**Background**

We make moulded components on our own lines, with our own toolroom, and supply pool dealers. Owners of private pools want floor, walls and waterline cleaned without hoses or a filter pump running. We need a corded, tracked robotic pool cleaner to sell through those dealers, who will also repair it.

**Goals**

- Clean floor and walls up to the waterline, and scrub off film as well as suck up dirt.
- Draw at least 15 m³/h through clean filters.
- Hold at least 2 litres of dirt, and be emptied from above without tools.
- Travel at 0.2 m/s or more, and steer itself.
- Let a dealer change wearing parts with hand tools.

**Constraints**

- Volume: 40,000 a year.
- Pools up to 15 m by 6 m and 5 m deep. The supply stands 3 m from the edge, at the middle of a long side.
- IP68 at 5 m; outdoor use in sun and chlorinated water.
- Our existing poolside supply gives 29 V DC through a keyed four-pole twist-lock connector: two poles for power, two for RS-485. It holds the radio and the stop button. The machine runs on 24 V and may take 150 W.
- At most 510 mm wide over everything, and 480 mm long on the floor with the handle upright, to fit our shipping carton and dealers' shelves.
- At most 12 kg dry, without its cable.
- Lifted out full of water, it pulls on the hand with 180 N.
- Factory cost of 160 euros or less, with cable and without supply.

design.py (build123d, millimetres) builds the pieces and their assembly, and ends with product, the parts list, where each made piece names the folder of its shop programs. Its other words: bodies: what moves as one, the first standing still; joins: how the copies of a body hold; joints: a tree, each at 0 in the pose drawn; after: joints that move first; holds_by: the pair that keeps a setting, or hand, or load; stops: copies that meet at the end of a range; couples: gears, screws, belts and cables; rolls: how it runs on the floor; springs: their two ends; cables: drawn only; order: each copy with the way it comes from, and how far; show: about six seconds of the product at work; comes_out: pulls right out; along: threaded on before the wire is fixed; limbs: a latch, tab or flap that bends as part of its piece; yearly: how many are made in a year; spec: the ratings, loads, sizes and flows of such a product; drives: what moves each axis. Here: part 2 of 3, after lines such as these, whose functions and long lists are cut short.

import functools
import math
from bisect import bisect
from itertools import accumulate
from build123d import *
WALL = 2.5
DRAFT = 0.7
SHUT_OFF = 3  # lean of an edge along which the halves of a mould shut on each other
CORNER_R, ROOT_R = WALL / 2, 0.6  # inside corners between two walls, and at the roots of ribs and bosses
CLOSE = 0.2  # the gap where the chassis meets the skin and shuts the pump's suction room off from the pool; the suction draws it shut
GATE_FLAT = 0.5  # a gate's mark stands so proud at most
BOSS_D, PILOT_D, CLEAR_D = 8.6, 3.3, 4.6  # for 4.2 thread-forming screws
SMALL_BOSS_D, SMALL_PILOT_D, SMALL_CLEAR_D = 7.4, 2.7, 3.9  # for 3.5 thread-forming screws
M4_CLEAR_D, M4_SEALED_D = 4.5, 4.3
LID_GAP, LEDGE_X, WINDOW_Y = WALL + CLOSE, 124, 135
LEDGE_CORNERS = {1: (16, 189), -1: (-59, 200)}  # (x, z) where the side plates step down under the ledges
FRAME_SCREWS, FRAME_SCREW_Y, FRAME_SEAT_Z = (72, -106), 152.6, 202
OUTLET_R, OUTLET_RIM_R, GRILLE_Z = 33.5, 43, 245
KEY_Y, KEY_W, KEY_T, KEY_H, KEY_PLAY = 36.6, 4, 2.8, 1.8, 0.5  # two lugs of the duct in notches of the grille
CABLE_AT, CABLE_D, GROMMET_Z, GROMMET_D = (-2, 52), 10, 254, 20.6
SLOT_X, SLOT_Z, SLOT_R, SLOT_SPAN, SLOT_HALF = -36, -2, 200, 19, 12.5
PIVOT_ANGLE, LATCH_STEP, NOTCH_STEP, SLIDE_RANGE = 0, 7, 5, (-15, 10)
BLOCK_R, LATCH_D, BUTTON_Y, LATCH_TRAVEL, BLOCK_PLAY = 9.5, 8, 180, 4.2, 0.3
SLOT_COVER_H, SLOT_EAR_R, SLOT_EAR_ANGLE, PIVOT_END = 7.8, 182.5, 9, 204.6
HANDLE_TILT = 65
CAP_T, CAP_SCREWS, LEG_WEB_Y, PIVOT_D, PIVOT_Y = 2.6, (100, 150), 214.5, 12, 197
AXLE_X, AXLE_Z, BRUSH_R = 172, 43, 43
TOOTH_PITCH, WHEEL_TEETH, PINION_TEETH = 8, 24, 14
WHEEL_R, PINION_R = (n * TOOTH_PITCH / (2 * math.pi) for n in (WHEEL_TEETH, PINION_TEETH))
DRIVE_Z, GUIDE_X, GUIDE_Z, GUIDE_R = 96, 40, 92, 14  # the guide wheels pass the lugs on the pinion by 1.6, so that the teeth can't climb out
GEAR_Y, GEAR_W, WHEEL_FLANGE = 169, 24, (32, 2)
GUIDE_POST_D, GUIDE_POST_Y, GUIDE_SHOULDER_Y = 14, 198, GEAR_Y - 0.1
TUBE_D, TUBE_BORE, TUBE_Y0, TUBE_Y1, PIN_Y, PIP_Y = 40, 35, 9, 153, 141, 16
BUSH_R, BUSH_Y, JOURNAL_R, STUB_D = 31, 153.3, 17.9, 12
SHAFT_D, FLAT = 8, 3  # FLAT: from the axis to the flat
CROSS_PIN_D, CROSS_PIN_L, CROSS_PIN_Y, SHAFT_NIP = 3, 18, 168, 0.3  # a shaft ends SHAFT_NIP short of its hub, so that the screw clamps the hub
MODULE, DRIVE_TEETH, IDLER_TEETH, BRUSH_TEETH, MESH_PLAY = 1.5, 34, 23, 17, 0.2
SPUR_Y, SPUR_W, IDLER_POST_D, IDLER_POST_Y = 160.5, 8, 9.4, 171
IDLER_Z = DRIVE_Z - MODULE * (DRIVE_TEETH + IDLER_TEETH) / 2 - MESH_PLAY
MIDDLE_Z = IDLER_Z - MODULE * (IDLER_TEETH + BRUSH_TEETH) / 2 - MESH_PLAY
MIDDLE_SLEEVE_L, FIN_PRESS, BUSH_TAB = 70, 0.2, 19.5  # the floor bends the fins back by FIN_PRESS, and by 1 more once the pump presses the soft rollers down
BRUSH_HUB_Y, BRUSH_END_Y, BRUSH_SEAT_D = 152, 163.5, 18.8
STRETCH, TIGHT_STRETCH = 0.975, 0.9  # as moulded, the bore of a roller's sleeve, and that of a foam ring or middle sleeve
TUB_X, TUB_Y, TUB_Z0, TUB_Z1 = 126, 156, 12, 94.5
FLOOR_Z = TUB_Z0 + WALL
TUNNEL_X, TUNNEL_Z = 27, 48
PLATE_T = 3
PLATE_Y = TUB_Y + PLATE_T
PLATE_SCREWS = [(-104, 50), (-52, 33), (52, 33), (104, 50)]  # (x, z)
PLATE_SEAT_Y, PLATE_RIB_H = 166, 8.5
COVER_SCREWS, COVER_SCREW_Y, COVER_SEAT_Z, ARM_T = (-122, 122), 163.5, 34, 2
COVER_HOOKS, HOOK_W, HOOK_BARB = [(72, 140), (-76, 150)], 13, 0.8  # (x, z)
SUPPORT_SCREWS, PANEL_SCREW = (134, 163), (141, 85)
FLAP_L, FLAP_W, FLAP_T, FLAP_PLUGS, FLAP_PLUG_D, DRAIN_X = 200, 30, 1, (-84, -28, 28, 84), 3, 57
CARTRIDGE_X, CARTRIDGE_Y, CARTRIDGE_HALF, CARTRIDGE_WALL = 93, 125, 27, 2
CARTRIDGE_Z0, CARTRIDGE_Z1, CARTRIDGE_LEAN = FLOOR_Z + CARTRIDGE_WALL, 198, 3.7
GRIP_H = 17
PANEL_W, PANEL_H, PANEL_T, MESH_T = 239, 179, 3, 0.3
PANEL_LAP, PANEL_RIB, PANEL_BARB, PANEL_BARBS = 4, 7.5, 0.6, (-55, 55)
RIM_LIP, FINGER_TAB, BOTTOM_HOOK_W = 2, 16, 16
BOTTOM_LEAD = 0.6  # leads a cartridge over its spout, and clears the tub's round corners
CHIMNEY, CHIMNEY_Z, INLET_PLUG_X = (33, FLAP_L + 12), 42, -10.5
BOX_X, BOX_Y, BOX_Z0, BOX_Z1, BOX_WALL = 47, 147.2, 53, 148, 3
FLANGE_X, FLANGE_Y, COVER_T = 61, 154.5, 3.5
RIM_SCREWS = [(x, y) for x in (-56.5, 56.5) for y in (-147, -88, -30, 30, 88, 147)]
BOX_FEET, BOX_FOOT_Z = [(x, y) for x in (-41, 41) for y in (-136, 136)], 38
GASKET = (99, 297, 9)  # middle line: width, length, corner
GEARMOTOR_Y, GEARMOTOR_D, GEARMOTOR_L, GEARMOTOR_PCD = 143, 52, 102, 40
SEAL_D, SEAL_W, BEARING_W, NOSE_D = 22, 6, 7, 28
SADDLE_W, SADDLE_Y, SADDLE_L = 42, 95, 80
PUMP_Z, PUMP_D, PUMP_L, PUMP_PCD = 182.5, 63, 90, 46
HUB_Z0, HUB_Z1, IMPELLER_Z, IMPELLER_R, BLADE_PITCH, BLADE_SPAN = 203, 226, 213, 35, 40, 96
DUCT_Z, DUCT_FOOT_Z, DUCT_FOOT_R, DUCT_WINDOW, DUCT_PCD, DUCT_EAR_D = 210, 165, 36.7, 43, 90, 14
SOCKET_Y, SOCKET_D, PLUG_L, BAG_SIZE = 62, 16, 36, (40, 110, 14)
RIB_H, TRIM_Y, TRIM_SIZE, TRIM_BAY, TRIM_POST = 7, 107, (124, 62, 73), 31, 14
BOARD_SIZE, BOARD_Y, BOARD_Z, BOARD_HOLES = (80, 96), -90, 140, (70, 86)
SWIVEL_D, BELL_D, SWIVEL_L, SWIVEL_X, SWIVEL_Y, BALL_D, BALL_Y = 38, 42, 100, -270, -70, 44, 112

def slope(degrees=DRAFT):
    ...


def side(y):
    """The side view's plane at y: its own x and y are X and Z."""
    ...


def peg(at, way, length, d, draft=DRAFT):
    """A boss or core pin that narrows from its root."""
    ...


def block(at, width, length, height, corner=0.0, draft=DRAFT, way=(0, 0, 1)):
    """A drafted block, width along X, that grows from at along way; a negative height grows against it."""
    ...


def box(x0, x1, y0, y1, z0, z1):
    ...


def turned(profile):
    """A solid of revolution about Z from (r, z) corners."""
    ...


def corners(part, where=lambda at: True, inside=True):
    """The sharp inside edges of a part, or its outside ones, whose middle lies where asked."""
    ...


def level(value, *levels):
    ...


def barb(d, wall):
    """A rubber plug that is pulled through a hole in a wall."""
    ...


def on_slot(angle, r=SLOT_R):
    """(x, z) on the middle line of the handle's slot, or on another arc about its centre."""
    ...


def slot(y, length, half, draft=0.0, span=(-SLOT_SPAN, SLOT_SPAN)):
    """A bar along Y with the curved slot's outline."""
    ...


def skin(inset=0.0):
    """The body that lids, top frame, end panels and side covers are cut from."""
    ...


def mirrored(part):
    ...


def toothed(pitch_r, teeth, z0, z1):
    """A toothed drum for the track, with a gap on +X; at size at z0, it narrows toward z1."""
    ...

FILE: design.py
def make_centre_support():
    """Hangs from the tub's shelf between the two halves of a roller."""
    top, half = TUB_Z1 - WALL, TUBE_Y0 - WALL - 0.6
    with BuildPart() as support:
        with BuildSketch(side(0)):
            Polygon((AXLE_X - 22, AXLE_Z - 12), (AXLE_X + 4, AXLE_Z + 24), (SUPPORT_SCREWS[1] + 2, top - 14), (SUPPORT_SCREWS[1] + 2, top), (SUPPORT_SCREWS[0] - 2, top), (SUPPORT_SCREWS[0] - 2, top - 24), align=None)
            with Locations((AXLE_X, AXLE_Z)):
                Circle(26)
        extrude(amount=1.5, both=True)
        for way in (-1, 1):
            at = (AXLE_X, 0, AXLE_Z)
            add(peg(at, (0, way, 0), half, 56, 2) - peg(at, (0, way, 0), half, 51, -2))
            add([peg(at, (0, way, 0), half, STUB_D + 2, 1), peg(at, (0, way, 0), TUBE_Y0 + 11, STUB_D + 0.2, 0.55)])
            add(peg((AXLE_X, way * 1.2, AXLE_Z), (0, way, 0), TUBE_Y0 + 11, 7, -DRAFT), mode=Mode.SUBTRACT)
        for x in SUPPORT_SCREWS:
            add(peg((x, 0, top), (0, 0, -1), 14, BOSS_D, 0))
            add(peg((x, 0, top), (0, 0, -1), 12, PILOT_D), mode=Mode.SUBTRACT)
    return support.part


def flatted(z0, z1, ways=(1,), draft=0.6):
    """A bore for the 8 mm shaft with a flat on +X, or on both sides; at size at z0, it opens toward z1."""
    with BuildPart() as bore:
        with BuildSketch(Plane.XY.offset(z0)):
            Circle(SHAFT_D / 2 + 0.01)
            with Locations(*[(way * (FLAT + 0.01 + SHAFT_D / 2), 0) for way in ways]):
                Rectangle(SHAFT_D, SHAFT_D, mode=Mode.SUBTRACT)
        extrude(amount=z1 - z0, taper=-draft)
    return bore.part


def spur(teeth):
    """An involute gear of 20 degrees with a tooth on +X; each tooth is 0.1 thin, for backlash in the wet."""
    pitch = MODULE * teeth / 2
    base, tip, root = pitch * math.cos(math.radians(20)), pitch + MODULE, pitch - 1.25 * MODULE
    start, step = max(base, root + 0.3), math.tau / teeth

    def unwound(r):
        roll = math.acos(min(base / r, 1))
        return math.tan(roll) - roll

    def flank_at(r, k, way):
        angle = k * step + way * (step / 4 - 0.05 / pitch + unwound(pitch) - unwound(r))
        return r * math.cos(angle), r * math.sin(angle)

    edges = []
    for k in range(teeth):
        for way in (-1, 1):
            edges += [Edge.make_line(flank_at(root, k, way), flank_at(start, k, way)), Edge.make_three_point_arc(*[flank_at(r, k, way) for r in (start, pitch, tip)])]
        edges += [Edge.make_line(flank_at(tip, k, -1), flank_at(tip, k, 1)), Edge.make_line(flank_at(root, k, 1), flank_at(root, k + 1, -1))]
    with BuildPart() as gear:
        with BuildSketch(Plane.XY.offset(SPUR_Y)):
            make_face(edges)
        extrude(amount=SPUR_W)
    return gear.part


def cored(outside, inside, z0, z1):
    """Two ring-shaped pockets that leave a web in the middle of a wheel."""
    middle = (z0 + z1) / 2
    return [turned([(inside + 0.15, middle + way * 1.2), (outside - 0.15, middle + way * 1.2), (outside, z), (inside, z)]) for way, z in ((-1, z0), (1, z1))]


def make_pinion():
    """Drives the track; the gear round the motor unit's nose drives the middle brush on the left. A slot takes the shaft's cross pin, at 15 MPa under the peak torque."""
    face, end = SPUR_Y + SPUR_W, GEAR_Y + GEAR_W
    web, floor = face - WALL, CROSS_PIN_Y + CROSS_PIN_D / 2
    with BuildPart() as pinion:
        add([spur(DRIVE_TEETH), toothed(PINION_R, PINION_TEETH, face, end)])
        add(peg((0, 0, SPUR_Y), (0, 0, 1), web - SPUR_Y, 42.4), mode=Mode.SUBTRACT)
        add(turned([(6.55, face), (8.95, face), (9.25, end), (6.25, end)]), mode=Mode.SUBTRACT)
        add(block((0, 0, face), CROSS_PIN_L + 2, CROSS_PIN_D + 4.6, floor + WALL - face))
        add([block((0, 0, web), CROSS_PIN_L + 0.4, CROSS_PIN_D + 0.08, floor - web, 0, 0.55), peg((0, 0, web), (0, 0, 1), end - web, SHAFT_D, 0)], mode=Mode.SUBTRACT)
    return pinion.part


def make_guide_wheel():
    """Runs wet on a post of the side plate."""
    bore, z0, z1, middle = GUIDE_POST_D / 2 + 0.2, GEAR_Y + 0.2, GEAR_Y + GEAR_W - 0.2, GEAR_Y + GEAR_W / 2
    with BuildPart() as wheel:
        add(turned([(bore + 0.5, z0), (GUIDE_R - 0.14, z0), (GUIDE_R, middle), (GUIDE_R - 0.14, z1), (bore + 0.12, z1), (bore, middle), (bore + 0.12, z0 + 0.4)]))
        add(cored(GUIDE_R - 2.1, bore + 2.1, z0, z1), mode=Mode.SUBTRACT)
    return wheel.part


def make_idler_gear():
    """Runs wet on a post of the left side plate."""
    bore, end = IDLER_POST_D / 2 + 0.12, IDLER_POST_Y - 0.3
    with BuildPart() as gear:
        add(spur(IDLER_TEETH))
        add(cored(13, bore + 2.4, SPUR_Y, SPUR_Y + SPUR_W), mode=Mode.SUBTRACT)
        add(peg((0, 0, SPUR_Y + SPUR_W), (0, 0, 1), end - SPUR_Y - SPUR_W, 2 * bore + 4.8))
        add(turned([(0, SPUR_Y), (bore + 0.6, SPUR_Y), (bore + 0.1, SPUR_Y + 0.5), (bore, end), (0, end)]), mode=Mode.SUBTRACT)
    return gear.part


def make_brush_gear():
    """On the two flats of the brush shaft, with its screw sunk clear of the track."""
    seat = BRUSH_END_Y + SHAFT_NIP
    with BuildPart() as gear:
        add([spur(BRUSH_TEETH), peg((0, 0, SPUR_Y), (0, 0, -1), SPUR_Y - BRUSH_HUB_Y, 13)])
        add([flatted(seat, BRUSH_HUB_Y, (1, -1), 0.5), peg((0, 0, seat), (0, 0, 1), SPUR_W, 15, -DRAFT)], mode=Mode.SUBTRACT)
    return gear.part


def make_middle_sleeve():
    """A quarter of the middle brush."""
    with BuildPart() as brush:
        with BuildSketch():
            Circle(7)
            with PolarLocations(0, 8):
                Polygon((6, -0.85), (MIDDLE_Z + FIN_PRESS, -0.5), (MIDDLE_Z + FIN_PRESS, 0.5), (6, 0.85), align=None)
            Circle(TIGHT_STRETCH * SHAFT_D / 2, mode=Mode.SUBTRACT)
        extrude(amount=MIDDLE_SLEEVE_L)
    return brush.part


def make_brush_shaft():
    """Two flats for the gear on the left, and M4 in both ends."""
    with BuildPart() as shaft:
        add(peg((0, 0, -BRUSH_HUB_Y), (0, 0, 1), BRUSH_HUB_Y + BRUSH_END_Y, SHAFT_D, 0))
        chamfer(shaft.edges().filter_by(GeomType.CIRCLE), 0.5)
        for way, end in ((-1, -BRUSH_HUB_Y), (1, BRUSH_END_Y)):
            add(box(*sorted((way * FLAT, way * 5)), -5, 5, BRUSH_HUB_Y, BRUSH_END_Y), mode=Mode.SUBTRACT)
            add([peg((0, 0, end), (0, 0, -way), 11, 4, 0), peg((0, 0, end), (0, 0, -way), 14, 3.3, 0)], mode=Mode.SUBTRACT)
    return shaft.part


def make_brush_bush():
    """Goes into the side plate from inside, and is screwed to it by a tab on +X; the gear's hub or a washer lies in its cup."""
    bore, tip, floor, flange, seat = SHAFT_D / 2 + 0.1, 2 * MIDDLE_SLEEVE_L + 1.5, BRUSH_HUB_Y - 0.5, TUB_Y - WALL, BRUSH_SEAT_D / 2 - 0.1
    with BuildPart() as bush:
        with BuildSketch(Plane.XY.offset(flange)):
            Circle(10.5)
            SlotCenterPoint((BUSH_TAB / 2, 0), (BUSH_TAB, 0), 9)
            with Locations((BUSH_TAB, 0)):
                Circle(SMALL_CLEAR_D / 2, mode=Mode.SUBTRACT)
        extrude(amount=WALL)
        add(turned([(0, tip), (6.3, tip), (6.4, floor - WALL), (seat - 0.1, floor - WALL), (seat, flange), (seat, TUB_Y), (seat - 0.05, PLATE_Y - 0.5), (seat - 0.5, PLATE_Y), (0, PLATE_Y)]))
        add(turned([(0, tip), (bore + 0.5, tip), (bore, tip + 0.5), (bore + 0.1, floor), (7, floor), (7.1, PLATE_Y), (0, PLATE_Y)]), mode=Mode.SUBTRACT)
    return bush.part


# ---------------------------------------------------------------- Chassis
def tunnel(grow):
    """The middle brush's room under the motor unit."""
    with BuildPart() as part:
        with BuildSketch(side(0)) as section:
            Polygon((-TUNNEL_X - grow, 0), (TUNNEL_X + grow, 0), (TUNNEL_X + grow - 1, TUNNEL_Z + grow), (1 - TUNNEL_X - grow, TUNNEL_Z + grow), align=None)
            fillet(section.vertices().group_by(Axis.Y)[-1], 20 + grow)
        extrude(amount=TUB_Y + 20, both=True)
    return part.part


def foot_wells(grow):
    """The wells under the tub that the motor unit's screws go through."""
    return [peg((x, y, TUB_Z0), (0, 0, 1), BOX_FOOT_Z - WALL - TUB_Z0 + grow, 9.8 + 2 * grow) for x, y in BOX_FEET]


def make_tub():
    deep, under_shelf = TUB_Z1 - TUB_Z0, TUB_Z1 - WALL
    with BuildPart() as tub:
        with BuildSketch(side(0)):
            Polygon((1 - TUB_X, TUB_Z0), (TUB_X - 1, TUB_Z0), (TUB_X, TUB_Z1), (-TUB_X, TUB_Z1), align=None)
        extrude(amount=TUB_Y, both=True)
        # The shelves over the rollers reach out to the skin
        add(Solid.extrude((skin(WALL + CLOSE) & Face.make_rect(500, 2 * TUB_Y, Plane.XY.offset(TUB_Z1))).face(), (0, 0, -WALL)))
        add(block((0, 0, TUB_Z1), 2 * (TUB_X - WALL), 2 * TUB_Y - 4.6, WALL - deep, 3) - tunnel(WALL), mode=Mode.SUBTRACT)
        add(tunnel(0), mode=Mode.SUBTRACT)
        # The folds of the floor and the rim are rounded on both faces
        for z, radius in ((TUB_Z0, CORNER_R + WALL), (TUB_Z1, CORNER_R)):
            fillet(corners(tub.part, lambda at: abs(at.Y) < 1 and abs(at.X) <= TUB_X and level(at.Z, z), inside=False), radius)
        add(foot_wells(WALL))
        fillet(corners(tub.part), 1.2)
        add(foot_wells(0) + [peg((x, y, BOX_FOOT_Z - 4), (0, 0, 1), 5, CLEAR_D, 0) for x, y in BOX_FEET], mode=Mode.SUBTRACT)
        bosses, holes = [], []
        for end in (-1, 1):
            # Inlet spout, drain window and the holes for its flap's plugs
            bosses += [block((end * CARTRIDGE_X, 0, FLOOR_Z), CHIMNEY[0] - 5, CHIMNEY[1] - 5, 15, 4)]
            holes += [block((end * CARTRIDGE_X, 0, TUB_Z0), CHIMNEY[0] - 9.4, CHIMNEY[1] - 9.4, 20, 2), block((end * (DRAIN_X - 14), 0, TUB_Z0), 14, FLAP_L - 16, WALL, 3, 0)]
            holes += [peg((end * DRAIN_X, y, TUB_Z0), (0, 0, 1), WALL, FLAP_PLUG_D, 0) for y in FLAP_PLUGS]
            holes += [peg((end * x, 0, under_shelf), (0, 0, 1), WALL, CLEAR_D, 0) for x in SUPPORT_SCREWS]
            for way in (-1, 1):
                bosses += [block((end * (TUB_X - 9), way * (CARTRIDGE_Y + 8), FLOOR_Z), 15, 2.4, 55, 0, 0.55), peg((end * PANEL_SCREW[0], way * PANEL_SCREW[1], under_shelf), (0, 0, -1), 10, BOSS_D)]
                holes += [peg((end * PANEL_SCREW[0], way * PANEL_SCREW[1], TUB_Z1), (0, 0, -1), 11.2, PILOT_D)]
                for y in (12, 60, 120):
                    with BuildSketch(side(way * y)):
                        Polygon((end * (TUB_X - 1), under_shelf - 30), (end * (TUB_X + 26), under_shelf), (end * (TUB_X - 1), under_shelf), align=None)
                    bosses += [extrude(amount=2, both=True, mode=Mode.PRIVATE) & block((end * (TUB_X + 12), way * y, under_shelf), 40, 2, -32)]
        for way in (-1, 1):
            bosses += [peg((x, way * TUB_Y, z), (0, way, 0), PLATE_SEAT_Y - TUB_Y, BOSS_D) for x, z in PLATE_SCREWS]
            holes += [peg((x, way * PLATE_SEAT_Y, z), (0, -way, 0), 11.2, PILOT_D) for x, z in PLATE_SCREWS]
        add(bosses)
        add(holes, mode=Mode.SUBTRACT)
        add(peg((0, -TUB_Y, DRIVE_Z), (0, 1, 0), 2 * TUB_Y, NOSE_D + 2, 0), mode=Mode.SUBTRACT)
        fillet(corners(tub.part, lambda at: level(at.Z, FLOOR_Z, under_shelf)), ROOT_R)
    return tub.part


def plate_cups(grow):
    """The side plate's hollow cups, for the tub's bosses and under the guide wheels' posts, as rooms grown by a wall."""
    cups = [peg((x, TUB_Y, z), (0, 1, 0), PLATE_SEAT_Y - TUB_Y + grow, BOSS_D + 0.3 + 2 * grow) for x, z in PLATE_SCREWS]
    return cups + [peg((x, TUB_Y, GUIDE_Z), (0, 1, 0), GUIDE_SHOULDER_Y - WALL - TUB_Y + grow, GUIDE_POST_D + 2 * grow) for x in (-GUIDE_X, GUIDE_X)]


def guide_posts(grow):
    """The hollow posts of the guide wheels, likewise."""
    return [peg((x, TUB_Y, GUIDE_Z), (0, 1, 0), GUIDE_POST_Y - WALL - TUB_Y + grow, GUIDE_POST_D + 0.35 - 2 * WALL + 2 * grow, 0.55) for x in (-GUIDE_X, GUIDE_X)]


def rib(a, b, high, thick=2.2):
    """A rib on the outside of the left side plate, from (x, z) to (x, z)."""
    angle = math.degrees(math.atan2(b[1] - a[1], b[0] - a[0]))
    return Pos((a[0] + b[0]) / 2, PLATE_Y, (a[1] + b[1]) / 2) * Rot(0, -angle, 0) * block((0, 0, 0), math.dist(a, b), thick, high, way=(0, 1, 0))


def plate_ribs():
    """Low ribs beside the track, and deep ones above it that take the handle's pull from its slot; a zigzag stiffens the roof of the slot."""
    low, waist, belly = PLATE_RIB_H, 126, 62
    ribs = [rib((-145, waist), (145, waist), low), rib((-110, 166), (110, 166), low), rib((88, waist), (88, 166), low)]
    for end in (-1, 1):
        ribs += [rib((end * 24, belly), (end * 125, belly), low), rib((end * (GUIDE_X + 8), GUIDE_Z), (end * 125, GUIDE_Z), low)]
        ribs += [rib((end * x, z0), (end * x, z1), low) for x, z0, z1 in ((GUIDE_X, 20, GUIDE_Z - 8), (GUIDE_X, GUIDE_Z + 8, waist), (88, 20, waist), (COVER_SCREWS[1], COVER_SEAT_Z + 13, waist))]
    ribs += [rib((x, waist - 0.2), on_slot(angle, SLOT_R - SLOT_HALF + 4), 22, 2.5) for x, angle in ((-88, -19.5), (-GUIDE_X - 4, -12.5), (-GUIDE_X + 4, 2), (GUIDE_X - 4, 14.5), (GUIDE_X + 4, 20.5))]
    with BuildPart() as zigzag:
        with BuildSketch(side(PLATE_Y)):
            with BuildLine():
                Polyline(*[on_slot(angle, SLOT_R + rise) for angle, rise in ((-7, 8.5), (-3.5, 30), (0, 8.5), (3.5, 30), (7, 8.5), (10.5, 30), (14, 8.5))])
                offset(amount=1.25, kind=Kind.ARC)
            make_face()
        extrude(amount=28, dir=(0, 1, 0), taper=DRAFT)
    return ribs + [zigzag.part]


SLOT_RUN = (SLIDE_RANGE[0], SLIDE_RANGE[1] + LATCH_STEP)
SLOT_MIDDLE = sum(SLOT_RUN) / 2
SLOT_SCREWS = [on_slot(SLOT_MIDDLE + way * SLOT_EAR_ANGLE, SLOT_EAR_R) for way in (-1, 1)]

@functools.cache
def make_left_plate():
    """Carries the wheel bushes, guide wheels, gears, side cover and handle's slot, and walls the suction room off from the track."""
    mouth = AXLE_X + 7
    with BuildPart() as plate:
        with BuildSketch(side(TUB_Y)):
            Polygon((-AXLE_X, TUB_Z0), (AXLE_X, TUB_Z0), (mouth, 80), (mouth + 4, 90), (mouth + 4, 250), (-mouth - 4, 250), (-mouth - 4, 90), (-mouth, 80), align=None)
        extrude(amount=PLATE_T, dir=(0, 1, 0))
        add(plate_ribs())
        add(slot(PLATE_Y, 21, SLOT_HALF + 1.2, 4.5))
        add([*plate_cups(WALL), peg((0, TUB_Y, DRIVE_Z), (0, 1, 0), 8, NOSE_D + 5.4)])
        add([peg((end * AXLE_X, TUB_Y, AXLE_Z), (0, 1, 0), PLATE_SEAT_Y + 1 - TUB_Y, 2 * BUSH_R + 7.4, 1.5) for end in (-1, 1)])
        fillet(corners(plate.part, lambda at: PLATE_Y - 0.1 < at.Y < PLATE_Y + PLATE_RIB_H - 0.1 or at.Z > SLOT_R - 2 * SLOT_HALF and at.Y < PLATE_Y + 20), ROOT_R)
        add(skin(WALL + CLOSE), mode=Mode.INTERSECT)
        add([box(*sorted((x, end * 200)), 150, 200, z, 260) - skin(LID_GAP + WALL + CLOSE) for end, (x, z) in LEDGE_CORNERS.items()], mode=Mode.SUBTRACT)
        add([cut for end in (-1, 1) for cut in (peg((end * AXLE_X, GEAR_Y, AXLE_Z), (0, -1, 0), GEAR_Y - TUB_Y, 2 * BUSH_R + 0.3, 0.55),
                                                block((end * (mouth + 20), GEAR_Y, 39), 40.3, 80, TUB_Y - GEAR_Y, way=(0, 1, 0)),
                                                block((end * (AXLE_X - BUSH_R), GEAR_Y, AXLE_Z), 9, 4.3, TUB_Y - GEAR_Y, way=(0, 1, 0)))], mode=Mode.SUBTRACT)
        add([*guide_posts(WALL), peg((0, TUB_Y, MIDDLE_Z), (0, 1, 0), PLATE_T + 1, BRUSH_SEAT_D + 5)])
        add(plate_cups(0) + guide_posts(0), mode=Mode.SUBTRACT)
        # The idler gear's post, and bosses for the brush bush and the slot cover
        add([peg((0, PLATE_Y, IDLER_Z), (0, 1, 0), SPUR_Y - 0.2 - PLATE_Y, IDLER_POST_D + 4.6), peg((0, PLATE_Y, IDLER_Z), (0, 1, 0), IDLER_POST_Y - PLATE_Y, IDLER_POST_D + 0.1, 0.55)])
        fillet(corners(plate.part, lambda at: level(at.Y, GUIDE_SHOULDER_Y, GUIDE_SHOULDER_Y - WALL, SPUR_Y - 0.2) and at.Z < GUIDE_Z + GUIDE_R), 0.5)
        small_bosses = [(BUSH_TAB, MIDDLE_Z), *SLOT_SCREWS]
        add([*[peg((x, TUB_Y, z), (0, 1, 0), PLATE_SEAT_Y - TUB_Y, SMALL_BOSS_D + 0.2) for x, z in small_bosses],
             # Bosses for the side cover's arms
             *[block((x, PLATE_Y, COVER_SEAT_Z + 7), BOSS_D, 14, COVER_SCREW_Y + BOSS_D / 2 - PLATE_Y, 0, 0.55, (0, 1, 0)) for x in COVER_SCREWS]])
        add([peg((0, IDLER_POST_Y, IDLER_Z), (0, -1, 0), 13, PILOT_D + 0.1, 0.55),
             *[peg((x, TUB_Y, z), (0, 1, 0), 8, SMALL_PILOT_D + 0.1) for x, z in small_bosses],
             *[peg((x, COVER_SCREW_Y, COVER_SEAT_Z), (0, 0, 1), 12, PILOT_D + 0.1) for x in COVER_SCREWS],
             *[peg((x, TUB_Y, z), (0, 1, 0), 25, CLEAR_D, 0) for x, z in PLATE_SCREWS],
             peg((0, TUB_Y, MIDDLE_Z), (0, 1, 0), 12, BRUSH_SEAT_D, 0), peg((0, TUB_Y, DRIVE_Z), (0, 1, 0), 12, NOSE_D + 0.7),
             # Windows for the side cover's hooks, and notches for the top frame's screw wells
             *[block((x, TUB_Y, z - 2.4), HOOK_W + 0.8, 4.8, PLATE_T, 0, 0, (0, 1, 0)) for x, z in COVER_HOOKS],
             *[block((x, GEAR_Y, FRAME_SEAT_Z + 25), 13.4, 50, TUB_Y - GEAR_Y, 0, 0, (0, 1, 0)) for x in FRAME_SCREWS]], mode=Mode.SUBTRACT)
        # The handle's slot, with the latch's notches in its floor
        add(slot(TUB_Y, 45, SLOT_HALF, DRAFT) & skin(-0.8))
        channel = slot(200, PLATE_Y - 200, SLOT_HALF - 1.9, DRAFT)
        notches = [peg((x, TUB_Y, z), (0, 1, 0), PLATE_T, 14.4, 0) for x, z in (on_slot(LATCH_STEP + angle) for angle in range(SLIDE_RANGE[0], SLIDE_RANGE[1] + 1, NOTCH_STEP))]
        add([channel.fillet(ROOT_R / 2, channel.edges().group_by(Axis.Y)[0]), slot(TUB_Y, PLATE_T, LATCH_D / 2 + 0.2, 0, SLOT_RUN) + notches], mode=Mode.SUBTRACT)
        # Bosses for the top frame
        add([peg((x, FRAME_SCREW_Y, FRAME_SEAT_Z), (0, 0, -1), 13, BOSS_D - 0.6, 0) + box(x - 4, x + 4, FRAME_SCREW_Y, TUB_Y, FRAME_SEAT_Z - 13, FRAME_SEAT_Z) for x in FRAME_SCREWS])
        add([peg((x, FRAME_SCREW_Y, FRAME_SEAT_Z), (0, 0, -1), 11.2, PILOT_D) for x in FRAME_SCREWS], mode=Mode.SUBTRACT)
    return plate.part


def make_right_plate():
    return mirrored(make_left_plate())


def make_slot_cover():
    """Shuts the handle's slot from inside, so that the pump draws nothing through it. The origin is the slot's centre."""
    half = (SLOT_RUN[1] - SLOT_RUN[0]) / 2
    with BuildLine() as middle:
        CenterArc((0, 0), SLOT_R, -half, 2 * half)
    with BuildPart() as cover:
        with BuildSketch(Plane.XY.offset(TUB_Y - WALL)):
            with PolarLocations(SLOT_EAR_R, 2, -SLOT_EAR_ANGLE, 4 * SLOT_EAR_ANGLE):
                SlotCenterPoint((4, 0), (0, 0), 9)
                Circle(SMALL_CLEAR_D / 2, mode=Mode.SUBTRACT)
        extrude(amount=WALL)
        for wall, mode in ((0, Mode.ADD), (2, Mode.SUBTRACT)):
            with BuildSketch(Plane.XY.offset(TUB_Y)):
                SlotArc(middle.edge(), 25.6 - 2 * wall)
            extrude(amount=wall - SLOT_COVER_H, taper=1, mode=mode)
        fillet(corners(cover.part, lambda at: level(at.Z, TUB_Y - SLOT_COVER_H), inside=False), 3)
        fillet(corners(cover.part, lambda at: at.Z < TUB_Y - WALL + 0.1), 1)
    return cover.part


LATCH_X = math.dist(on_slot(PIVOT_ANGLE), on_slot(PIVOT_ANGLE + LATCH_STEP))


def make_pivot_block():
    """Rides in the side plate's slot; the pivot is at the origin and the latch on +X."""
    top, foot = PIVOT_Y - 0.5, TUB_Y - BLOCK_PLAY
    with BuildPart() as rider:
        with BuildSketch(Plane.XY.offset(PLATE_Y)):
            SlotCenterPoint((LATCH_X / 2, 0), (0, 0), 2 * BLOCK_R - 0.2)
        extrude(amount=3)
        add([turned([(0, PLATE_Y), (BLOCK_R, PLATE_Y), (BLOCK_R - 0.36, top - 0.8), (PIVOT_D / 2, top), (0, top)]), peg((LATCH_X, 0, PLATE_Y), (0, 0, 1), BUTTON_Y + 3 - PLATE_Y, 2 * BLOCK_R, 0.55)])
        add(block((LATCH_X / 2, 0, PLATE_Y), 9, 2.4, 20))
        add(peg((0, 0, PLATE_Y), (0, 0, 1), top - 3.8 - PLATE_Y, 14.4, 0.55), mode=Mode.SUBTRACT)
        add(peg((0, 0, top - 3), (0, 0, -1), top - 3 - foot, BOSS_D + 0.1, 0.55))
        add([peg((0, 0, top), (0, 0, -1), 1.5, 11.2, 25), peg((0, 0, top), (0, 0, -1), 20, PILOT_D + 0.1, 0.55), peg((0, 0, foot), (0, 0, 1), 18.5, PILOT_D + 0.1, 0.55)], mode=Mode.SUBTRACT)
        add([peg((LATCH_X, 0, BUTTON_Y + 3), (0, 0, -1), 3 + LATCH_TRAVEL, 14.2), peg((LATCH_X, 0, BUTTON_Y), (0, 0, -1), BUTTON_Y - PLATE_Y - 3, 12.4), peg((LATCH_X, 0, PLATE_Y), (0, 0, 1), 3, LATCH_D + 0.25, 0)], mode=Mode.SUBTRACT)
    return rider.part


def make_pivot_bush():
    """A barrel: when the handle is skewed its leg leans on it by up to 10 degrees, and twists for the rest. A flat keeps the gate's mark off the leg's bore."""
    foot, end = PIVOT_Y - 2, 4.8
    belly = (foot + PIVOT_END) / 2
    with BuildPart() as bush:
        with BuildSketch(Plane.XZ):
            with BuildLine():
                ThreePointArc((end, foot), (PIVOT_D / 2, belly), (end, PIVOT_END))
                Polyline((end, PIVOT_END), (CLEAR_D / 2, PIVOT_END), (CLEAR_D / 2 - 0.1, foot), (end, foot))
            make_face()
        revolve(axis=Axis.Z)
        with BuildSketch(Plane.XZ):
            flat, lean = PIVOT_D / 2 - GATE_FLAT, 5 * slope(DRAFT)
            Polygon((flat, belly), (flat - lean, belly - 5), (PIVOT_D, belly - 5), (PIVOT_D, belly + 5), (flat - lean, belly + 5), align=None)
        extrude(amount=PIVOT_D / 2, both=True, mode=Mode.SUBTRACT)
    return bush.part


def make_latch_button():
    with BuildPart() as button:
        add(peg((0, 0, BUTTON_Y), (0, 0, 1), 9.5, 13.4))
        fillet(button.edges().sort_by(Axis.Z)[-1], 1.5)
        add(turned([(0, BUTTON_Y), (LATCH_D / 2 + 0.4, BUTTON_Y), (LATCH_D / 2 - 0.04, BUTTON_Y + 0.5), (LATCH_D / 2 - 0.04, BUTTON_Y + 7), (0, BUTTON_Y + 7)]), mode=Mode.SUBTRACT)
    return button.part


def make_latch_spring():
    with BuildPart() as spring:
        with BuildSketch():
            Circle(5.75)
            Circle(4.85, mode=Mode.SUBTRACT)
        extrude(amount=BUTTON_Y - PLATE_Y - 3)
    return spring.part


def make_flap():
    """A non-return flap for inlets and drains, held along one edge by plugs."""
    with BuildPart() as flap:
        add(block((FLAP_W / 2 - 4, 0, 0), FLAP_W, FLAP_L, -FLAP_T, 3, 0))
        with Locations(*[(0, y) for y in FLAP_PLUGS]):
            add(barb(FLAP_PLUG_D, WALL))
    return flap.part


# ---------------------------------------------------------------- Filter cartridges
def cartridge_body(inset, z0=CARTRIDGE_Z0, z1=CARTRIDGE_Z1):
    def outline(z):
        x, y = CARTRIDGE_HALF - inset - (z - CARTRIDGE_Z0) * slope(CARTRIDGE_LEAN), CARTRIDGE_Y - inset - (z - CARTRIDGE_Z0) * slope(1)
        return Wire.make_polygon([(x, y, z), (-x, y, z), (-x, -y, z), (x, -y, z)])

    return Solid.make_loft([outline(z0), outline(z1 - inset)], ruled=True)


WINDOW_Z0, WINDOW_Z1, HOOK_Z = CARTRIDGE_Z0 + 7, CARTRIDGE_Z1 - 6, CARTRIDGE_Z0 + 18
PANEL_Z = CARTRIDGE_Z0 + 0.4


def make_cartridge_frame():
    roof = CARTRIDGE_Z1 - CARTRIDGE_WALL
    with BuildPart() as frame:
        add(cartridge_body(0))
        for way in (-1, 1):
            add(block((0, way * (CARTRIDGE_Y - 0.5), CARTRIDGE_Z0), 18, 3.4, HOOK_Z - CARTRIDGE_Z0))
            add([block((x, way * (CARTRIDGE_Y - 2), CARTRIDGE_Z0), 2.8, 8, 70) & box(-20, 20, -127, 127, 0, 200) for x in (-13, 13)])
            add([block((0, way * y, CARTRIDGE_Z1), 26, 1.8, 5) for y in (68, 82)] + [block((0, way * 75, CARTRIDGE_Z1), 1.8, 14, 6)])
        add(block((0, 0, CARTRIDGE_Z1), 13, 34, GRIP_H, 2.5, 1.5))
        add([cartridge_body(CARTRIDGE_WALL), block((0, 0, roof), 9, 30, GRIP_H, 1, 1.5)], mode=Mode.SUBTRACT)
        add(box(-40, 40, PANEL_LAP - PANEL_W / 2, PANEL_W / 2 - PANEL_LAP, WINDOW_Z0, WINDOW_Z1), mode=Mode.SUBTRACT)
    return frame.part


def make_mesh():
    with BuildPart() as mesh:
        add(block((0, PANEL_H / 2, 0), PANEL_W - 4, PANEL_H - 3, MESH_T, 2, 0))
    return mesh.part


def make_filter_panel():
    """A rim with a star of deep ribs, moulded over the mesh. The rim lies behind the frame's window, and a wall on it snaps through: it bulges 3 mm under 1 kPa."""
    z0, z1 = ((z - PANEL_Z) / math.cos(math.radians(CARTRIDGE_LEAN)) for z in (WINDOW_Z0, WINDOW_Z1))
    at, width, height = (0, (z0 + z1) / 2 - 0.1, 0), PANEL_W - 2 * PANEL_LAP - 0.4, z1 - z0 - 0.6
    ledge = PANEL_T + CARTRIDGE_WALL + 0.2
    with BuildPart() as panel:
        add([block((0, PANEL_H / 2, 0), PANEL_W, PANEL_H, PANEL_T, 2, 0.55), block(at, width, height, PANEL_RIB, 1, 0.55)])
        add(block(at, width - 5.6, height - 5.6, PANEL_RIB, 1, -0.55), mode=Mode.SUBTRACT)
        diagonal = math.degrees(math.atan2(height - 3, width - 3))
        for angle, length in ((0, width - 3), (90, height - 3), *[(way * diagonal, math.hypot(width - 3, height - 3) - 1.5) for way in (-1, 1)]):
            with Locations(Location(at, (0, 0, angle))):
                add(block((0, 0, 0), length, 3.2, PANEL_RIB, 0, 2))
        add(peg((0, at[1], PANEL_RIB), (0, 0, -1), PANEL_RIB - WALL, 5), mode=Mode.SUBTRACT)
        # Barbs
        for y in PANEL_BARBS:
            with BuildSketch(Plane.XZ.offset(-at[1] - y)):
                for way in (-1, 1):
                    Polygon(*[(way * (width / 2 + x), z) for x, z in ((-1, ledge), (0.2 + PANEL_BARB, ledge), (0.15 + PANEL_BARB, ledge + 0.5), (-0.2, PANEL_RIB), (-1, PANEL_RIB))][::way], align=None)
            extrude(amount=7, both=True)
        add(make_mesh(), mode=Mode.SUBTRACT)
    return panel.part


def make_cartridge_bottom():
    """Snaps under the frame and lets the dirt in through a chimney. Sill and panel stand in a groove along each side, and each hook has a finger tab."""
    inside, arm = CARTRIDGE_HALF - CARTRIDGE_WALL - PANEL_T - 0.2, CARTRIDGE_Y + 1.5
    with BuildPart() as bottom:
        add(block((0, 0, FLOOR_Z), 2 * (CARTRIDGE_HALF + RIM_LIP), 2 * arm + 5, CARTRIDGE_WALL, 2, 0))
        for way in (-1, 1):
            with BuildSketch(side(0)):
                Polygon(*[(way * (CARTRIDGE_HALF + x), CARTRIDGE_Z0 + z) for x, z in ((0.2, 0), (RIM_LIP, 0), (RIM_LIP - 0.1, 6), (0.8, 6), (0.26, 4.5))][::way], align=None)
            extrude(amount=CARTRIDGE_Y - 2, both=True)
        add(block((0, 0, CARTRIDGE_Z0), 2 * inside, 2 * (CARTRIDGE_Y - CARTRIDGE_WALL - 0.2), 6, 2, CARTRIDGE_LEAN))
        add(block((0, 0, CARTRIDGE_Z0 + 6), 2 * inside - 3.8, 2 * (CARTRIDGE_Y - CARTRIDGE_WALL) - 4.2, -6, 1), mode=Mode.SUBTRACT)
        add(block((0, 0, CARTRIDGE_Z0), *CHIMNEY, CHIMNEY_Z - CARTRIDGE_Z0, 6))
        add(block((0, 0, FLOOR_Z), CHIMNEY[0] - 4, CHIMNEY[1] - 4, CHIMNEY_Z - WALL - FLOOR_Z, 4), mode=Mode.SUBTRACT)
        chamfer(bottom.edges().group_by(Axis.Z)[0], BOTTOM_LEAD)
        add(block((INLET_PLUG_X + 14, 0, CHIMNEY_Z), 19, FLAP_L - 10, -WALL, 3, 0), mode=Mode.SUBTRACT)
        add([peg((INLET_PLUG_X, y, CHIMNEY_Z), (0, 0, -1), WALL, FLAP_PLUG_D, 0) for y in FLAP_PLUGS], mode=Mode.SUBTRACT)
        for way in (-1, 1):
            add(box(-BOTTOM_HOOK_W / 2, BOTTOM_HOOK_W / 2, *sorted((way * (arm - 3.3), way * arm)), FLOOR_Z, CARTRIDGE_Z0), mode=Mode.SUBTRACT)
            with BuildSketch(Plane.YZ, mode=Mode.PRIVATE) as hook:
                Polygon(*[(way * y, z) for y, z in ((arm, CARTRIDGE_Z0), (arm + 2, CARTRIDGE_Z0), (arm + 1.7, HOOK_Z + 5), (arm + 7, HOOK_Z + FINGER_TAB),
                                                    (arm + 5.2, HOOK_Z + FINGER_TAB), (arm - 0.1, HOOK_Z + 5), (arm - 1.15, HOOK_Z + 0.8),
                                                    (arm - 1.15, HOOK_Z + 0.1), (arm - 0.2, HOOK_Z + 0.1))], align=None)
            add(extrude(hook.sketch, amount=BOTTOM_HOOK_W / 2, both=True, mode=Mode.PRIVATE) & block((0, way * arm, CARTRIDGE_Z0), BOTTOM_HOOK_W, 30, 40, 0, SHUT_OFF))
    return bottom.part


# ---------------------------------------------------------------- Sealed motor unit
def face_screws(pcd):
    return [(pcd / 2 * math.cos(a), pcd / 2 * math.sin(a)) for a in (math.radians(45 + 90 * k) for k in range(4))]


def gasket_loop(width, z, height):
    with BuildPart() as loop:
        with BuildSketch(Plane.XY.offset(z)):
            RectangleRounded(GASKET[0] + width, GASKET[1] + width, GASKET[2] + width / 2)
            RectangleRounded(GASKET[0] - width, GASKET[1] - width, GASKET[2] - width / 2, mode=Mode.SUBTRACT)
        extrude(amount=height)
    return loop.part


NOSE_Y = GEARMOTOR_Y + 3 + BEARING_W + 2 * SEAL_W + 0.5


def box_room():
    return block((0, 0, BOX_Z1), 2 * (BOX_X - BOX_WALL), 2 * (BOX_Y - BOX_WALL) + 0.2, BOX_Z0 + BOX_WALL - BOX_Z1, 3, 0.6)


def saddles(inset):
    """A hump in the floor under each gearmotor."""
    bed = peg((0, -BOX_Y, DRIVE_Z), (0, 1, 0), 2 * BOX_Y, GEARMOTOR_D + 0.2 + 2 * inset, 0)
    return [block((0, way * SADDLE_Y, BOX_Z0), SADDLE_W - 2 * inset, SADDLE_L - 2 * inset, 27 - inset, 0, 1) - bed for way in (-1, 1)]


def make_motor_box():
    """Each gearmotor lies in heat-sink compound on a saddle that the water cools from below."""
    flange = BOX_Z1 - 4.2
    with BuildPart() as housing:
        with BuildSketch(side(0)) as section:
            Polygon((1 - BOX_X, BOX_Z0), (BOX_X - 1, BOX_Z0), (BOX_X, BOX_Z1), (-BOX_X, BOX_Z1), align=None)
            fillet(section.vertices().group_by(Axis.Y)[0], 3)
        extrude(amount=BOX_Y, both=True)
        add(block((0, 0, BOX_Z1), 2 * FLANGE_X, 2 * FLANGE_Y, flange - BOX_Z1, 7, 1))
        add(box_room(), mode=Mode.SUBTRACT)
        add(saddles(0))
        add(saddles(BOX_WALL), mode=Mode.SUBTRACT)
        add([peg((0, way * BOX_Y, DRIVE_Z), (0, way, 0), NOSE_Y - BOX_Y, NOSE_D) for way in (-1, 1)])
        fillet(corners(housing.part), BOX_WALL / 2)
        add([block((end * (BOX_X + 3), y, flange), 9, 2.4, -45) for end in (-1, 1) for y in (-118, -59, 0, 59, 118)])
        # Fences for the desiccant bag, whose ends lie under the gearmotors
        add([block((way * (BAG_SIZE[0] / 2 + 1), 0, BOX_Z0 + 1), 2, 60, 10) for way in (-1, 1)])
        add(gasket_loop(4.2, BOX_Z1 - 2.3, 2.3), mode=Mode.SUBTRACT)
        fillet(corners(housing.part), ROOT_R)
        add([peg((x, y, flange), (0, 0, -1), 9, BOSS_D - 0.4) for x, y in RIM_SCREWS] + [peg((x, y, BOX_Z0 + 2), (0, 0, -1), BOX_Z0 + 2 - BOX_FOOT_Z, BOSS_D) for x, y in BOX_FEET])
        fillet(corners(housing.part, lambda at: level(at.Z, flange)), ROOT_R / 2)
        fillet(corners(housing.part, lambda at: at.Z < BOX_Z0 + 2), ROOT_R)
        add([peg((x, y, BOX_Z1), (0, 0, -1), 11, PILOT_D + 0.1) for x, y in RIM_SCREWS] + [peg((x, y, BOX_FOOT_Z), (0, 0, 1), 14.5, PILOT_D + 0.1) for x, y in BOX_FEET], mode=Mode.SUBTRACT)
        # The gearmotor's seat, and the nose's bore for its outer bearing and two lip seals with grease between them
        add([pad for way in (-1, 1) for x, z in face_screws(GEARMOTOR_PCD)[:2] for pad in (
            box(x - 3.5, x + 3.5, *sorted((way * GEARMOTOR_Y, way * (BOX_Y - 1))), DRIVE_Z - z - 3.5, DRIVE_Z + z + 3.5),
            block((x, way * (GEARMOTOR_Y + 1.6), DRIVE_Z - z - 3.5), 7, 3.2, BOX_Z0 + 1 - DRIVE_Z + z + 3.5, 0, -DRAFT))])
        add([bore for way in (-1, 1) for bore in (
            peg((0, way * GEARMOTOR_Y, DRIVE_Z), (0, way, 0), 30, SEAL_D, 0), peg((0, way * NOSE_Y, DRIVE_Z), (0, -way, 0), 0.9, SEAL_D + 1.04, 30),
            *[peg((x, way * GEARMOTOR_Y, DRIVE_Z + z), (0, way, 0), 5, M4_SEALED_D, 0) for x, z in face_screws(GEARMOTOR_PCD)])], mode=Mode.SUBTRACT)
    return housing.part


def make_gasket():
    """Stands 0.7 proud of its groove, so that the cover squeezes it by a quarter."""
    with BuildPart() as gasket:
        add(gasket_loop(2.8, 0, 3))
        fillet(gasket.edges().filter_by(Axis.Z, reverse=True), 1)
    return gasket.part


BOARD_SCREWS = [(x * BOARD_HOLES[0] / 2, BOARD_Y + y * BOARD_HOLES[1] / 2) for x in (-1, 1) for y in (-1, 1)]
TOWER_Z = PUMP_Z + COVER_T
PUMP_NOSE_Z = TOWER_Z + 2 * SEAL_W + 0.5


def make_box_cover():
    """The pump motor hangs in heat-sink compound in its tower, which the pump's flow cools. The board hangs on four posts."""
    top = BOX_Z1 + COVER_T
    with BuildPart() as cover:
        add(block((0, 0, BOX_Z1), 2 * FLANGE_X, 2 * FLANGE_Y, COVER_T, 7, 1))
        add([block((0, y, top), GASKET[0] + 1, 2.2, RIB_H) for y in (-56, *[way * TRIM_Y + edge * TRIM_BAY / 2 for way in (-1, 1) for edge in (-1, 1)])])
        add([block((way * GASKET[0] / 2, 0, top), 2.2, GASKET[1], RIB_H) for way in (-1, 1)])
        for way in (-1, 1):
            # A deep rib keeps the gasket squeezed across each end, where no screw has room; a post takes the trim float
            add(block((0, way * GASKET[1] / 2, top), GASKET[0] + 4, 2.6, 22))
            add(peg((0, way * TRIM_Y, top), (0, 0, 1), TRIM_POST, BOSS_D))
            add(peg((0, way * TRIM_Y, top + TRIM_POST), (0, 0, -1), 12.8, PILOT_D + 0.2), mode=Mode.SUBTRACT)
        add([peg((0, 0, top), (0, 0, 1), TOWER_Z - top, PUMP_D + 6.8), peg((0, 0, TOWER_Z), (0, 0, 1), PUMP_NOSE_Z - TOWER_Z, NOSE_D)])
        fillet(corners(cover.part, lambda at: level(at.Z, top, TOWER_Z) and math.hypot(at.X, at.Y) < PUMP_D / 2 + 4), BOX_WALL / 2)
        # Four ribs centre the duct's legs on the tower, and its feet stand on bosses
        with BuildPart(mode=Mode.PRIVATE) as ribs:
            with PolarLocations(0, 4, 45):
                add(block((DUCT_FOOT_R, 0, top), 9, 2.8, TOWER_Z - 1 - top))
            add(peg((0, 0, DUCT_FOOT_Z), (0, 0, 1), 30, 2 * DUCT_PCD, 0) - peg((0, 0, DUCT_FOOT_Z), (0, 0, 1), 30, 2 * DUCT_FOOT_R - 0.15), mode=Mode.SUBTRACT)
        add([ribs.part, *[peg((x, y, top), (0, 0, 1), DUCT_FOOT_Z - top, BOSS_D) for x, y in face_screws(DUCT_PCD)]])
        fillet(corners(cover.part, lambda at: level(at.Z, top) and math.hypot(at.X, at.Y) > DUCT_PCD / 2 + 5), ROOT_R)
        fillet(corners(cover.part, lambda at: at.Z < TOWER_Z - 2 and math.hypot(at.X, at.Y) < DUCT_PCD / 2 + 5), 0.5)
        add([peg((x, y, DUCT_FOOT_Z), (0, 0, -1), 12, PILOT_D + 0.2) for x, y in face_screws(DUCT_PCD)], mode=Mode.SUBTRACT)
        # Lugs that set the cover on the box
        add([block((x * (BOX_X - BOX_WALL - 1.3), y, BOX_Z1), 2.2, 16, -3) for x in (-1, 1) for y in (-20, 110)])
        add([block((0, y * (BOX_Y - BOX_WALL - 1.2), BOX_Z1), 16, 2.2, -3) for y in (-1, 1)])
        add([peg((x, y, BOX_Z1), (0, 0, -1), BOX_Z1 - BOARD_Z, SMALL_BOSS_D) for x, y in BOARD_SCREWS])
        fillet(corners(cover.part, lambda at: level(at.Z, BOX_Z1) and abs(at.X) < BOX_X - 7 and abs(at.Y) < BOX_Y - 7), ROOT_R)
        add([peg((x, y, BOARD_Z), (0, 0, 1), 8.6, SMALL_PILOT_D) for x, y in BOARD_SCREWS], mode=Mode.SUBTRACT)
        add([peg((0, 0, BOX_Z1), (0, 0, 1), PUMP_Z - BOX_Z1, PUMP_D + 0.9, 0.55), peg((0, 0, PUMP_Z), (0, 0, 1), COVER_T, SEAL_D, 0)], mode=Mode.SUBTRACT)
        fillet(corners(cover.part, lambda at: level(at.Z, PUMP_Z)), 1)
        add([peg((0, 0, PUMP_NOSE_Z), (0, 0, -1), PUMP_NOSE_Z - TOWER_Z, SEAL_D + 0.05, 0.55), peg((0, 0, PUMP_NOSE_Z), (0, 0, -1), 1, SEAL_D + 1.04, 30)], mode=Mode.SUBTRACT)
        add([peg((x, y, PUMP_Z), (0, 0, 1), COVER_T, M4_SEALED_D, 0) for x, y in face_screws(PUMP_PCD)], mode=Mode.SUBTRACT)
        add([peg((x, y, BOX_Z1), (0, 0, 1), COVER_T, CLEAR_D + 0.4, 0) for x, y in RIM_SCREWS] + [peg((0, SOCKET_Y, BOX_Z1), (0, 0, 1), COVER_T, SOCKET_D + 0.3, 0)], mode=Mode.SUBTRACT)
    return cover.part


def make_trim_float():
    """Closed-cell foam, with its foot between the cover's ribs. With rollers and handle flooded, two of them bring the weight under water down to 2 N.
    The pump's 14 N of thrust give the foam rings some 10 N of grip on a wall, which lifts the front roller and the tops of the pods out of the water."""
    width, length, height = TRIM_SIZE
    with BuildPart() as foam:
        add(block((0, 0, RIB_H), width, length, height, 6, 1))
        fillet(foam.faces().sort_by(Axis.Z)[-1].edges(), 3)
        add(block((0, 0, RIB_H), GASKET[0] - 3, TRIM_BAY - 2.8, 0.5 - RIB_H, 3, 2))
        add([peg((0, 0, 0), (0, 0, 1), TRIM_POST + 1, BOSS_D + 0.8), peg((0, 0, TRIM_POST + 0.5), (0, 0, 1), height, 16.6, -1)], mode=Mode.SUBTRACT)
    return foam.part


def make_board():
    with BuildPart() as board:
        add(block((0, 0, 0), *BOARD_SIZE, 1.6, 3, 0))
        with GridLocations(*BOARD_HOLES, 2, 2):
            Hole(2)
    return board.part


def ramp(r0, r1, below, above, edges=0.0):
    """A helical slab about a blade's middle surface, between two radii; both its faces come in by edges at its ends."""
    wires = []
    for k in range(9):
        angle, less = BLADE_SPAN * k / 8, edges * (k / 4 - 1) ** 2
        z, c, s = IMPELLER_Z + BLADE_PITCH * angle / 360, math.cos(math.radians(angle)), math.sin(math.radians(angle))
        wires.append(Wire.make_polygon([(r * c, r * s, z + h) for r, h in ((r0, less - below), (r1, less - below), (r1, above - less), (r0, above - less))]))
    return Solid.make_loft(wires)


def blade_wedges(r0, r1):
    """Under both edges of a blade, where the mould's parting drops to the foot of the hub."""
    wedges = []
    for angle, way in ((0, -1), (BLADE_SPAN, 1)):
        high = IMPELLER_Z + BLADE_PITCH * angle / 360 - HUB_Z0
        outline = Wire.make_polygon([(r0, 0, HUB_Z0), (r0, way * high * slope(SHUT_OFF), HUB_Z0), (r0, 0, HUB_Z0 + high)])
        wedges.append(Solid.extrude(Face(outline), (r1 - r0, 0, 0)).rotate(Axis.Z, angle))
    return wedges


def make_impeller():
    """Three right-handed blades with thin edges, on the pump shaft's flat: turning clockwise as seen from above, they lift 19 m3/h for 0.2 N m.
    Clean filters and open flaps take 0.4 kPa, at which the seams pass 1.5 m3/h: 17.5 come through the filters."""
    with BuildPart() as impeller:
        add(peg((0, 0, HUB_Z0), (0, 0, 1), HUB_Z1 - HUB_Z0, 14.4))
        with PolarLocations(0, 3):
            add(ramp(6, IMPELLER_R, 1.2, 1.2, 0.7))
            # Under a blade the hub leans the other way, as the core forms it
            add((ramp(6.2, 9, 30, 0) + blade_wedges(6.2, 9)) & peg((0, 0, HUB_Z0), (0, 0, 1), HUB_Z1 - HUB_Z0, 14.8, -DRAFT))
        add([flatted(HUB_Z1 - 3, HUB_Z0), peg((0, 0, HUB_Z1 - 3), (0, 0, 1), 3, M4_CLEAR_D, 0)], mode=Mode.SUBTRACT)
    return impeller.part


def duct_windows(grow):
    """The four openings between the duct's legs."""
    with BuildPart() as windows:
        for plane in (Plane.XZ, Plane.YZ):
            with BuildSketch(plane):
                half = DUCT_WINDOW / 2 + grow
                top = half - (DUCT_Z - DUCT_FOOT_Z + 1) * slope(SHUT_OFF)
                Polygon((-half, DUCT_FOOT_Z - 1), (half, DUCT_FOOT_Z - 1), (top, DUCT_Z + grow), (-top, DUCT_Z + grow), align=None)
            extrude(amount=DUCT_PCD, both=True)
    return windows.part


def make_duct():
    """Stands on four legs round the pump motor's tower, 1 mm clear of the blades, and holds the grille up in the top frame."""
    lip, high = GRILLE_Z - 2.2, GRILLE_Z - DUCT_FOOT_Z
    with BuildPart() as duct:
        with BuildSketch(Plane.XY.offset(DUCT_FOOT_Z)):
            with PolarLocations(DUCT_PCD / 2, 4, 45):
                SlotCenterPoint((-5, 0), (0, 0), DUCT_EAR_D)
                Circle(CLEAR_D / 2, mode=Mode.SUBTRACT)
        extrude(amount=WALL)
        add(peg((0, 0, DUCT_FOOT_Z), (0, 0, 1), high, 2 * (DUCT_FOOT_R + WALL)))
        add([peg((0, 0, DUCT_FOOT_Z), (0, 0, 1), lip - DUCT_FOOT_Z, 2 * DUCT_FOOT_R), peg((0, 0, lip), (0, 0, 1), 3, 2 * OUTLET_R - 4, 0), duct_windows(0)], mode=Mode.SUBTRACT)
        fillet(corners(duct.part, lambda at: level(at.Z, lip)), CORNER_R)
        # Two tapered lugs key the grille
        add([block((0, way * KEY_Y, GRILLE_Z), KEY_W, KEY_T, KEY_H, ROOT_R, 10) for way in (-1, 1)])
    return duct.part


# ---------------------------------------------------------------- Swivel and ball float
CAP_SPIGOT, SPINDLE_END, SLIP_RING_Z = 1.5, SWIVEL_L + 15, 46
SWIVEL_SEAT = SWIVEL_L - CAP_SPIGOT - 2 * BEARING_W
HOUSING_BORE, SPINDLE_SEAT, SPINDLE_LAND, SPINDLE_FLANGE, ROTOR_HOLE = 36.94, 25.06, 24.9, 28.6, 10.5  # round a 6805 bearing
GLAND_D, GLAND_CORE, GLAND_STUB, GLAND_TAP, CRIMP_L = 20, 18.5, 9, 15, 6  # M20 x 1.5, for cables of 6 to 12


def make_swivel_housing():
    """A gland goes into its closed end, and bearing and seal into its ribbed bell; four ribs inside hold the slip ring."""
    r, bell, bore, thread, shoulder = SWIVEL_D / 2, BELL_D / 2, HOUSING_BORE / 2, GLAND_D / 2, SWIVEL_SEAT - 2
    with BuildPart() as housing:
        add(turned([(thread, 0), (12.9, 0), (13.1, 9), (r - 0.9, 12), (r, shoulder - 2), (bell - 0.2, shoulder), (bell, SWIVEL_L), (bore + 0.5, SWIVEL_L), (bore, SWIVEL_L - 0.9),
                    (bore, SWIVEL_SEAT), (16.5, SWIVEL_SEAT), (15.6, 14), (thread, 11.5)]))
        fillet(corners(housing.part, lambda at: at.Z < SWIVEL_SEAT - 1), CORNER_R)
        with PolarLocations(0, 4):
            add([block((13.6, 0, 11.5), 7, 2.5, SLIP_RING_Z - 11.5, 0, 0.55), block((14, 0, SLIP_RING_Z), 6.16, 1.7, 10, 0, 0.55)])
        with PolarLocations(bell - 0.2, 12):
            add(block((0, 0, SWIVEL_L), 2.4, 3, -12.5))
    return housing.part


def make_swivel_spindle():
    """A gland goes into its outer end, and a grommet in its floor turns the slip ring's rotor."""
    foot, seat_end, thread_end = SWIVEL_SEAT - 2, SWIVEL_SEAT + BEARING_W, SPINDLE_END - GLAND_TAP
    hole, flange, seat, land, core, thread = (d / 2 for d in (ROTOR_HOLE, SPINDLE_FLANGE, SPINDLE_SEAT, SPINDLE_LAND, GLAND_CORE, GLAND_D))
    with BuildPart() as spindle:
        add(turned([(hole, foot), (flange, foot), (flange, SWIVEL_SEAT), (seat, SWIVEL_SEAT), (seat, seat_end - 0.5), (land, seat_end), (land, SPINDLE_END - 0.8), (land - 0.3, SPINDLE_END),
                    (thread, SPINDLE_END), (thread, thread_end), (core, thread_end), (core, SWIVEL_SEAT), (hole, SWIVEL_SEAT)]))
    return spindle.part


def make_swivel_cap():
    """Backs the seal and is welded to the housing by ultrasound; drawn with its energy director melted flat."""
    r, hole, spigot = BELL_D / 2, SPINDLE_LAND / 2 + 0.5, HOUSING_BORE / 2 - 0.1
    with BuildPart() as cap:
        add(turned([(hole, SWIVEL_L), (spigot - 2, SWIVEL_L), (spigot - 1.9, SWIVEL_L - CAP_SPIGOT), (spigot - 0.1, SWIVEL_L - CAP_SPIGOT), (spigot, SWIVEL_L), (r, SWIVEL_L),
                    (r - 0.1, SWIVEL_L + WALL), (hole, SWIVEL_L + WALL)]))
    return cap.part


def make_ball_float():
    with BuildPart() as ball:
        Sphere(BALL_D / 2)
        Cylinder(CABLE_D / 2, BALL_D, mode=Mode.SUBTRACT)
    return ball.part

# ---------------------------------------------------------------- Bought parts
def pan_screw(d, length, tapping=True):
    """The face that bears on the work is z = 0, and the shank points down."""
    head, height, point = (1.9 * d, 0.83 * d, 0.8 * d) if tapping else (2 * d, 0.775 * d, 0.12 * d)
    with BuildPart() as screw:
        add(turned([(0, -length), (0.1 * d if tapping else 0.39 * d, -length), (d / 2, point - length), (d / 2, 0), (head / 2, 0), (head / 2, 0.5 * height), (0.32 * head, height), (0, height)]))
        add([block((0, 0, height), a * d, b * d, -0.5 * d, 0, 5) for a, b in ((1, 0.22), (0.22, 1))], mode=Mode.SUBTRACT)
    return screw.part


def annulus(bore, outside, height):
    return turned([(bore / 2, 0), (outside / 2, 0), (outside / 2, height), (bore / 2, height)])


def lip_seal(shaft, seat, width):
    """Drawn with the grip of its lip and rim."""
    bore, outside = shaft - 0.4, seat + 0.25
    return turned([(bore / 2, 0), (outside / 2, 0), (outside / 2, width), (outside / 2 - 1.6, width), (outside / 2 - 1.6, 2), (bore / 2 + 2, 2), (bore / 2 + 2, width - 1), (bore / 2, width - 1)])


def motor_case(profile, face, pcd):
    """A motor's outside, with a pilot for a 22 mm bore and four M4 holes in its face."""
    with BuildPart() as case:
        add(turned([*profile, (SEAL_D / 2 - 0.04, face), (SEAL_D / 2 - 0.04, face + 3), (9.4, face + 3), (9.4, face + 2), (SHAFT_D / 2 + 0.03, face + 2), (SHAFT_D / 2 + 0.03, face - 30), (0, face - 30)]))
        add([peg((x, y, face), (0, 0, -1), 8, 4, 0) for x, y in face_screws(pcd)], mode=Mode.SUBTRACT)
    return case.part


def desiccant_bag():
    with BuildPart() as bag:
        Box(*BAG_SIZE, align=(Align.CENTER, Align.CENTER, Align.MIN))
        fillet(bag.edges(), 4)
    return bag.part


def motor_shaft(d, z0, z1, cut):
    """With M4 in its end, and a flat or a cross hole."""
    with BuildPart() as shaft:
        add(peg((0, 0, z0), (0, 0, 1), z1 - z0, d, 0))
        add([cut, peg((0, 0, z1), (0, 0, -1), 12, 4, 0)], mode=Mode.SUBTRACT)
    return shaft.part


def pin(d, length):
    """Along X, about its middle."""
    r, end = d / 2, length / 2
    return Rot(0, 90, 0) * turned([(0, -end), (r - 0.4, -end), (r, 0.4 - end), (r, end - 0.4), (r - 0.4, end), (0, end)])


def make_gearmotor():
    back, r = GEARMOTOR_Y - GEARMOTOR_L, GEARMOTOR_D / 2
    return motor_case([(0, back), (17, back), (17, back + 8), (r, back + 8), (r, GEARMOTOR_Y)], GEARMOTOR_Y, GEARMOTOR_PCD)


def make_pump_motor():
    back, r = PUMP_Z - PUMP_L, PUMP_D / 2
    return motor_case([(0, back), (r - 5, back), (r, back + 5), (r, PUMP_Z - 1), (r - 1, PUMP_Z)], PUMP_Z, PUMP_PCD)


def make_socket():
    r = SOCKET_D / 2
    return turned([(0, -17), (r, -17), (r, 0), (r + 3, 0), (r + 3, 3.5), (r, 3.5), (r, 14), (0, 14)])


def plug(thread, outside):
    r, ring_nut = thread / 2, outside / 2
    return turned([(r, 4.5), (ring_nut, 4.5), (ring_nut, 18), (8, 20), (6.5, PLUG_L), (0, PLUG_L), (0, 14), (r, 14)])


def make_socket_nut():
    with BuildPart() as nut:
        with BuildSketch():
            RegularPolygon(12, 6, major_radius=False)
            Circle(SOCKET_D / 2, mode=Mode.SUBTRACT)
        extrude(amount=8)
    return nut.part


def make_gland():
    with BuildPart() as gland:
        with BuildSketch():
            RegularPolygon(12, 6, major_radius=False)
        extrude(amount=4)
        add(turned([(0, -GLAND_STUB), (GLAND_D / 2, -GLAND_STUB), (GLAND_D / 2, 0), (9.5, 0), (9.5, 6), (13, 6), (13, 21), (9, 28), (0, 28)]))
        add(peg((0, 0, -GLAND_STUB), (0, 0, 1), 40, CABLE_D, 0), mode=Mode.SUBTRACT)
    return gland.part


def make_grommet():
    """For a wall of 2; drawn with its grip on the hole and on the rotor."""
    bore, waist = 3.75, ROTOR_HOLE / 2 + 0.1
    return turned([(bore + 0.8, -1.5), (6.5, -1.5), (6.5, 0), (waist, 0), (waist, 2), (6.5, 2), (6, 3.5), (bore, 3.5), (bore, -0.5)])


# ---------------------------------------------------------------- Places
ENDS = WAYS = (1, -1)  # front, rear; left, right
CORNERS = [(end, way) for end in ENDS for way in WAYS]
PIVOT_X, PIVOT_Z = on_slot(PIVOT_ANGLE)
LATCH_AT = on_slot(PIVOT_ANGLE + LATCH_STEP)
HANDLE = Pos(PIVOT_X, 0, PIVOT_Z) * Rot(0, HANDLE_TILT, 0)
SWIVEL_Z = BELL_D / 2 + 1
SWIVEL = Pos(SWIVEL_X, SWIVEL_Y, SWIVEL_Z) * Rot(-90, 0, 0)
DOWN = Rot(180, 0, 0)


def outward(x, z, way, angle=0.0):
    """A piece's Z points out to that side; angle turns its X from +X toward +Z."""
    return Pos(x, 0, z) * Rot(-90 * way, 0, 0) * Rot(0, 0, -way * angle)


def along(z):
    return Pos(0, 0, z)


def meshed(angle, teeth, mate):
    """The direction of a tooth on the gear below one that has a tooth at this angle."""
    return 90 + 180 / mate - (angle + 90) * teeth / mate
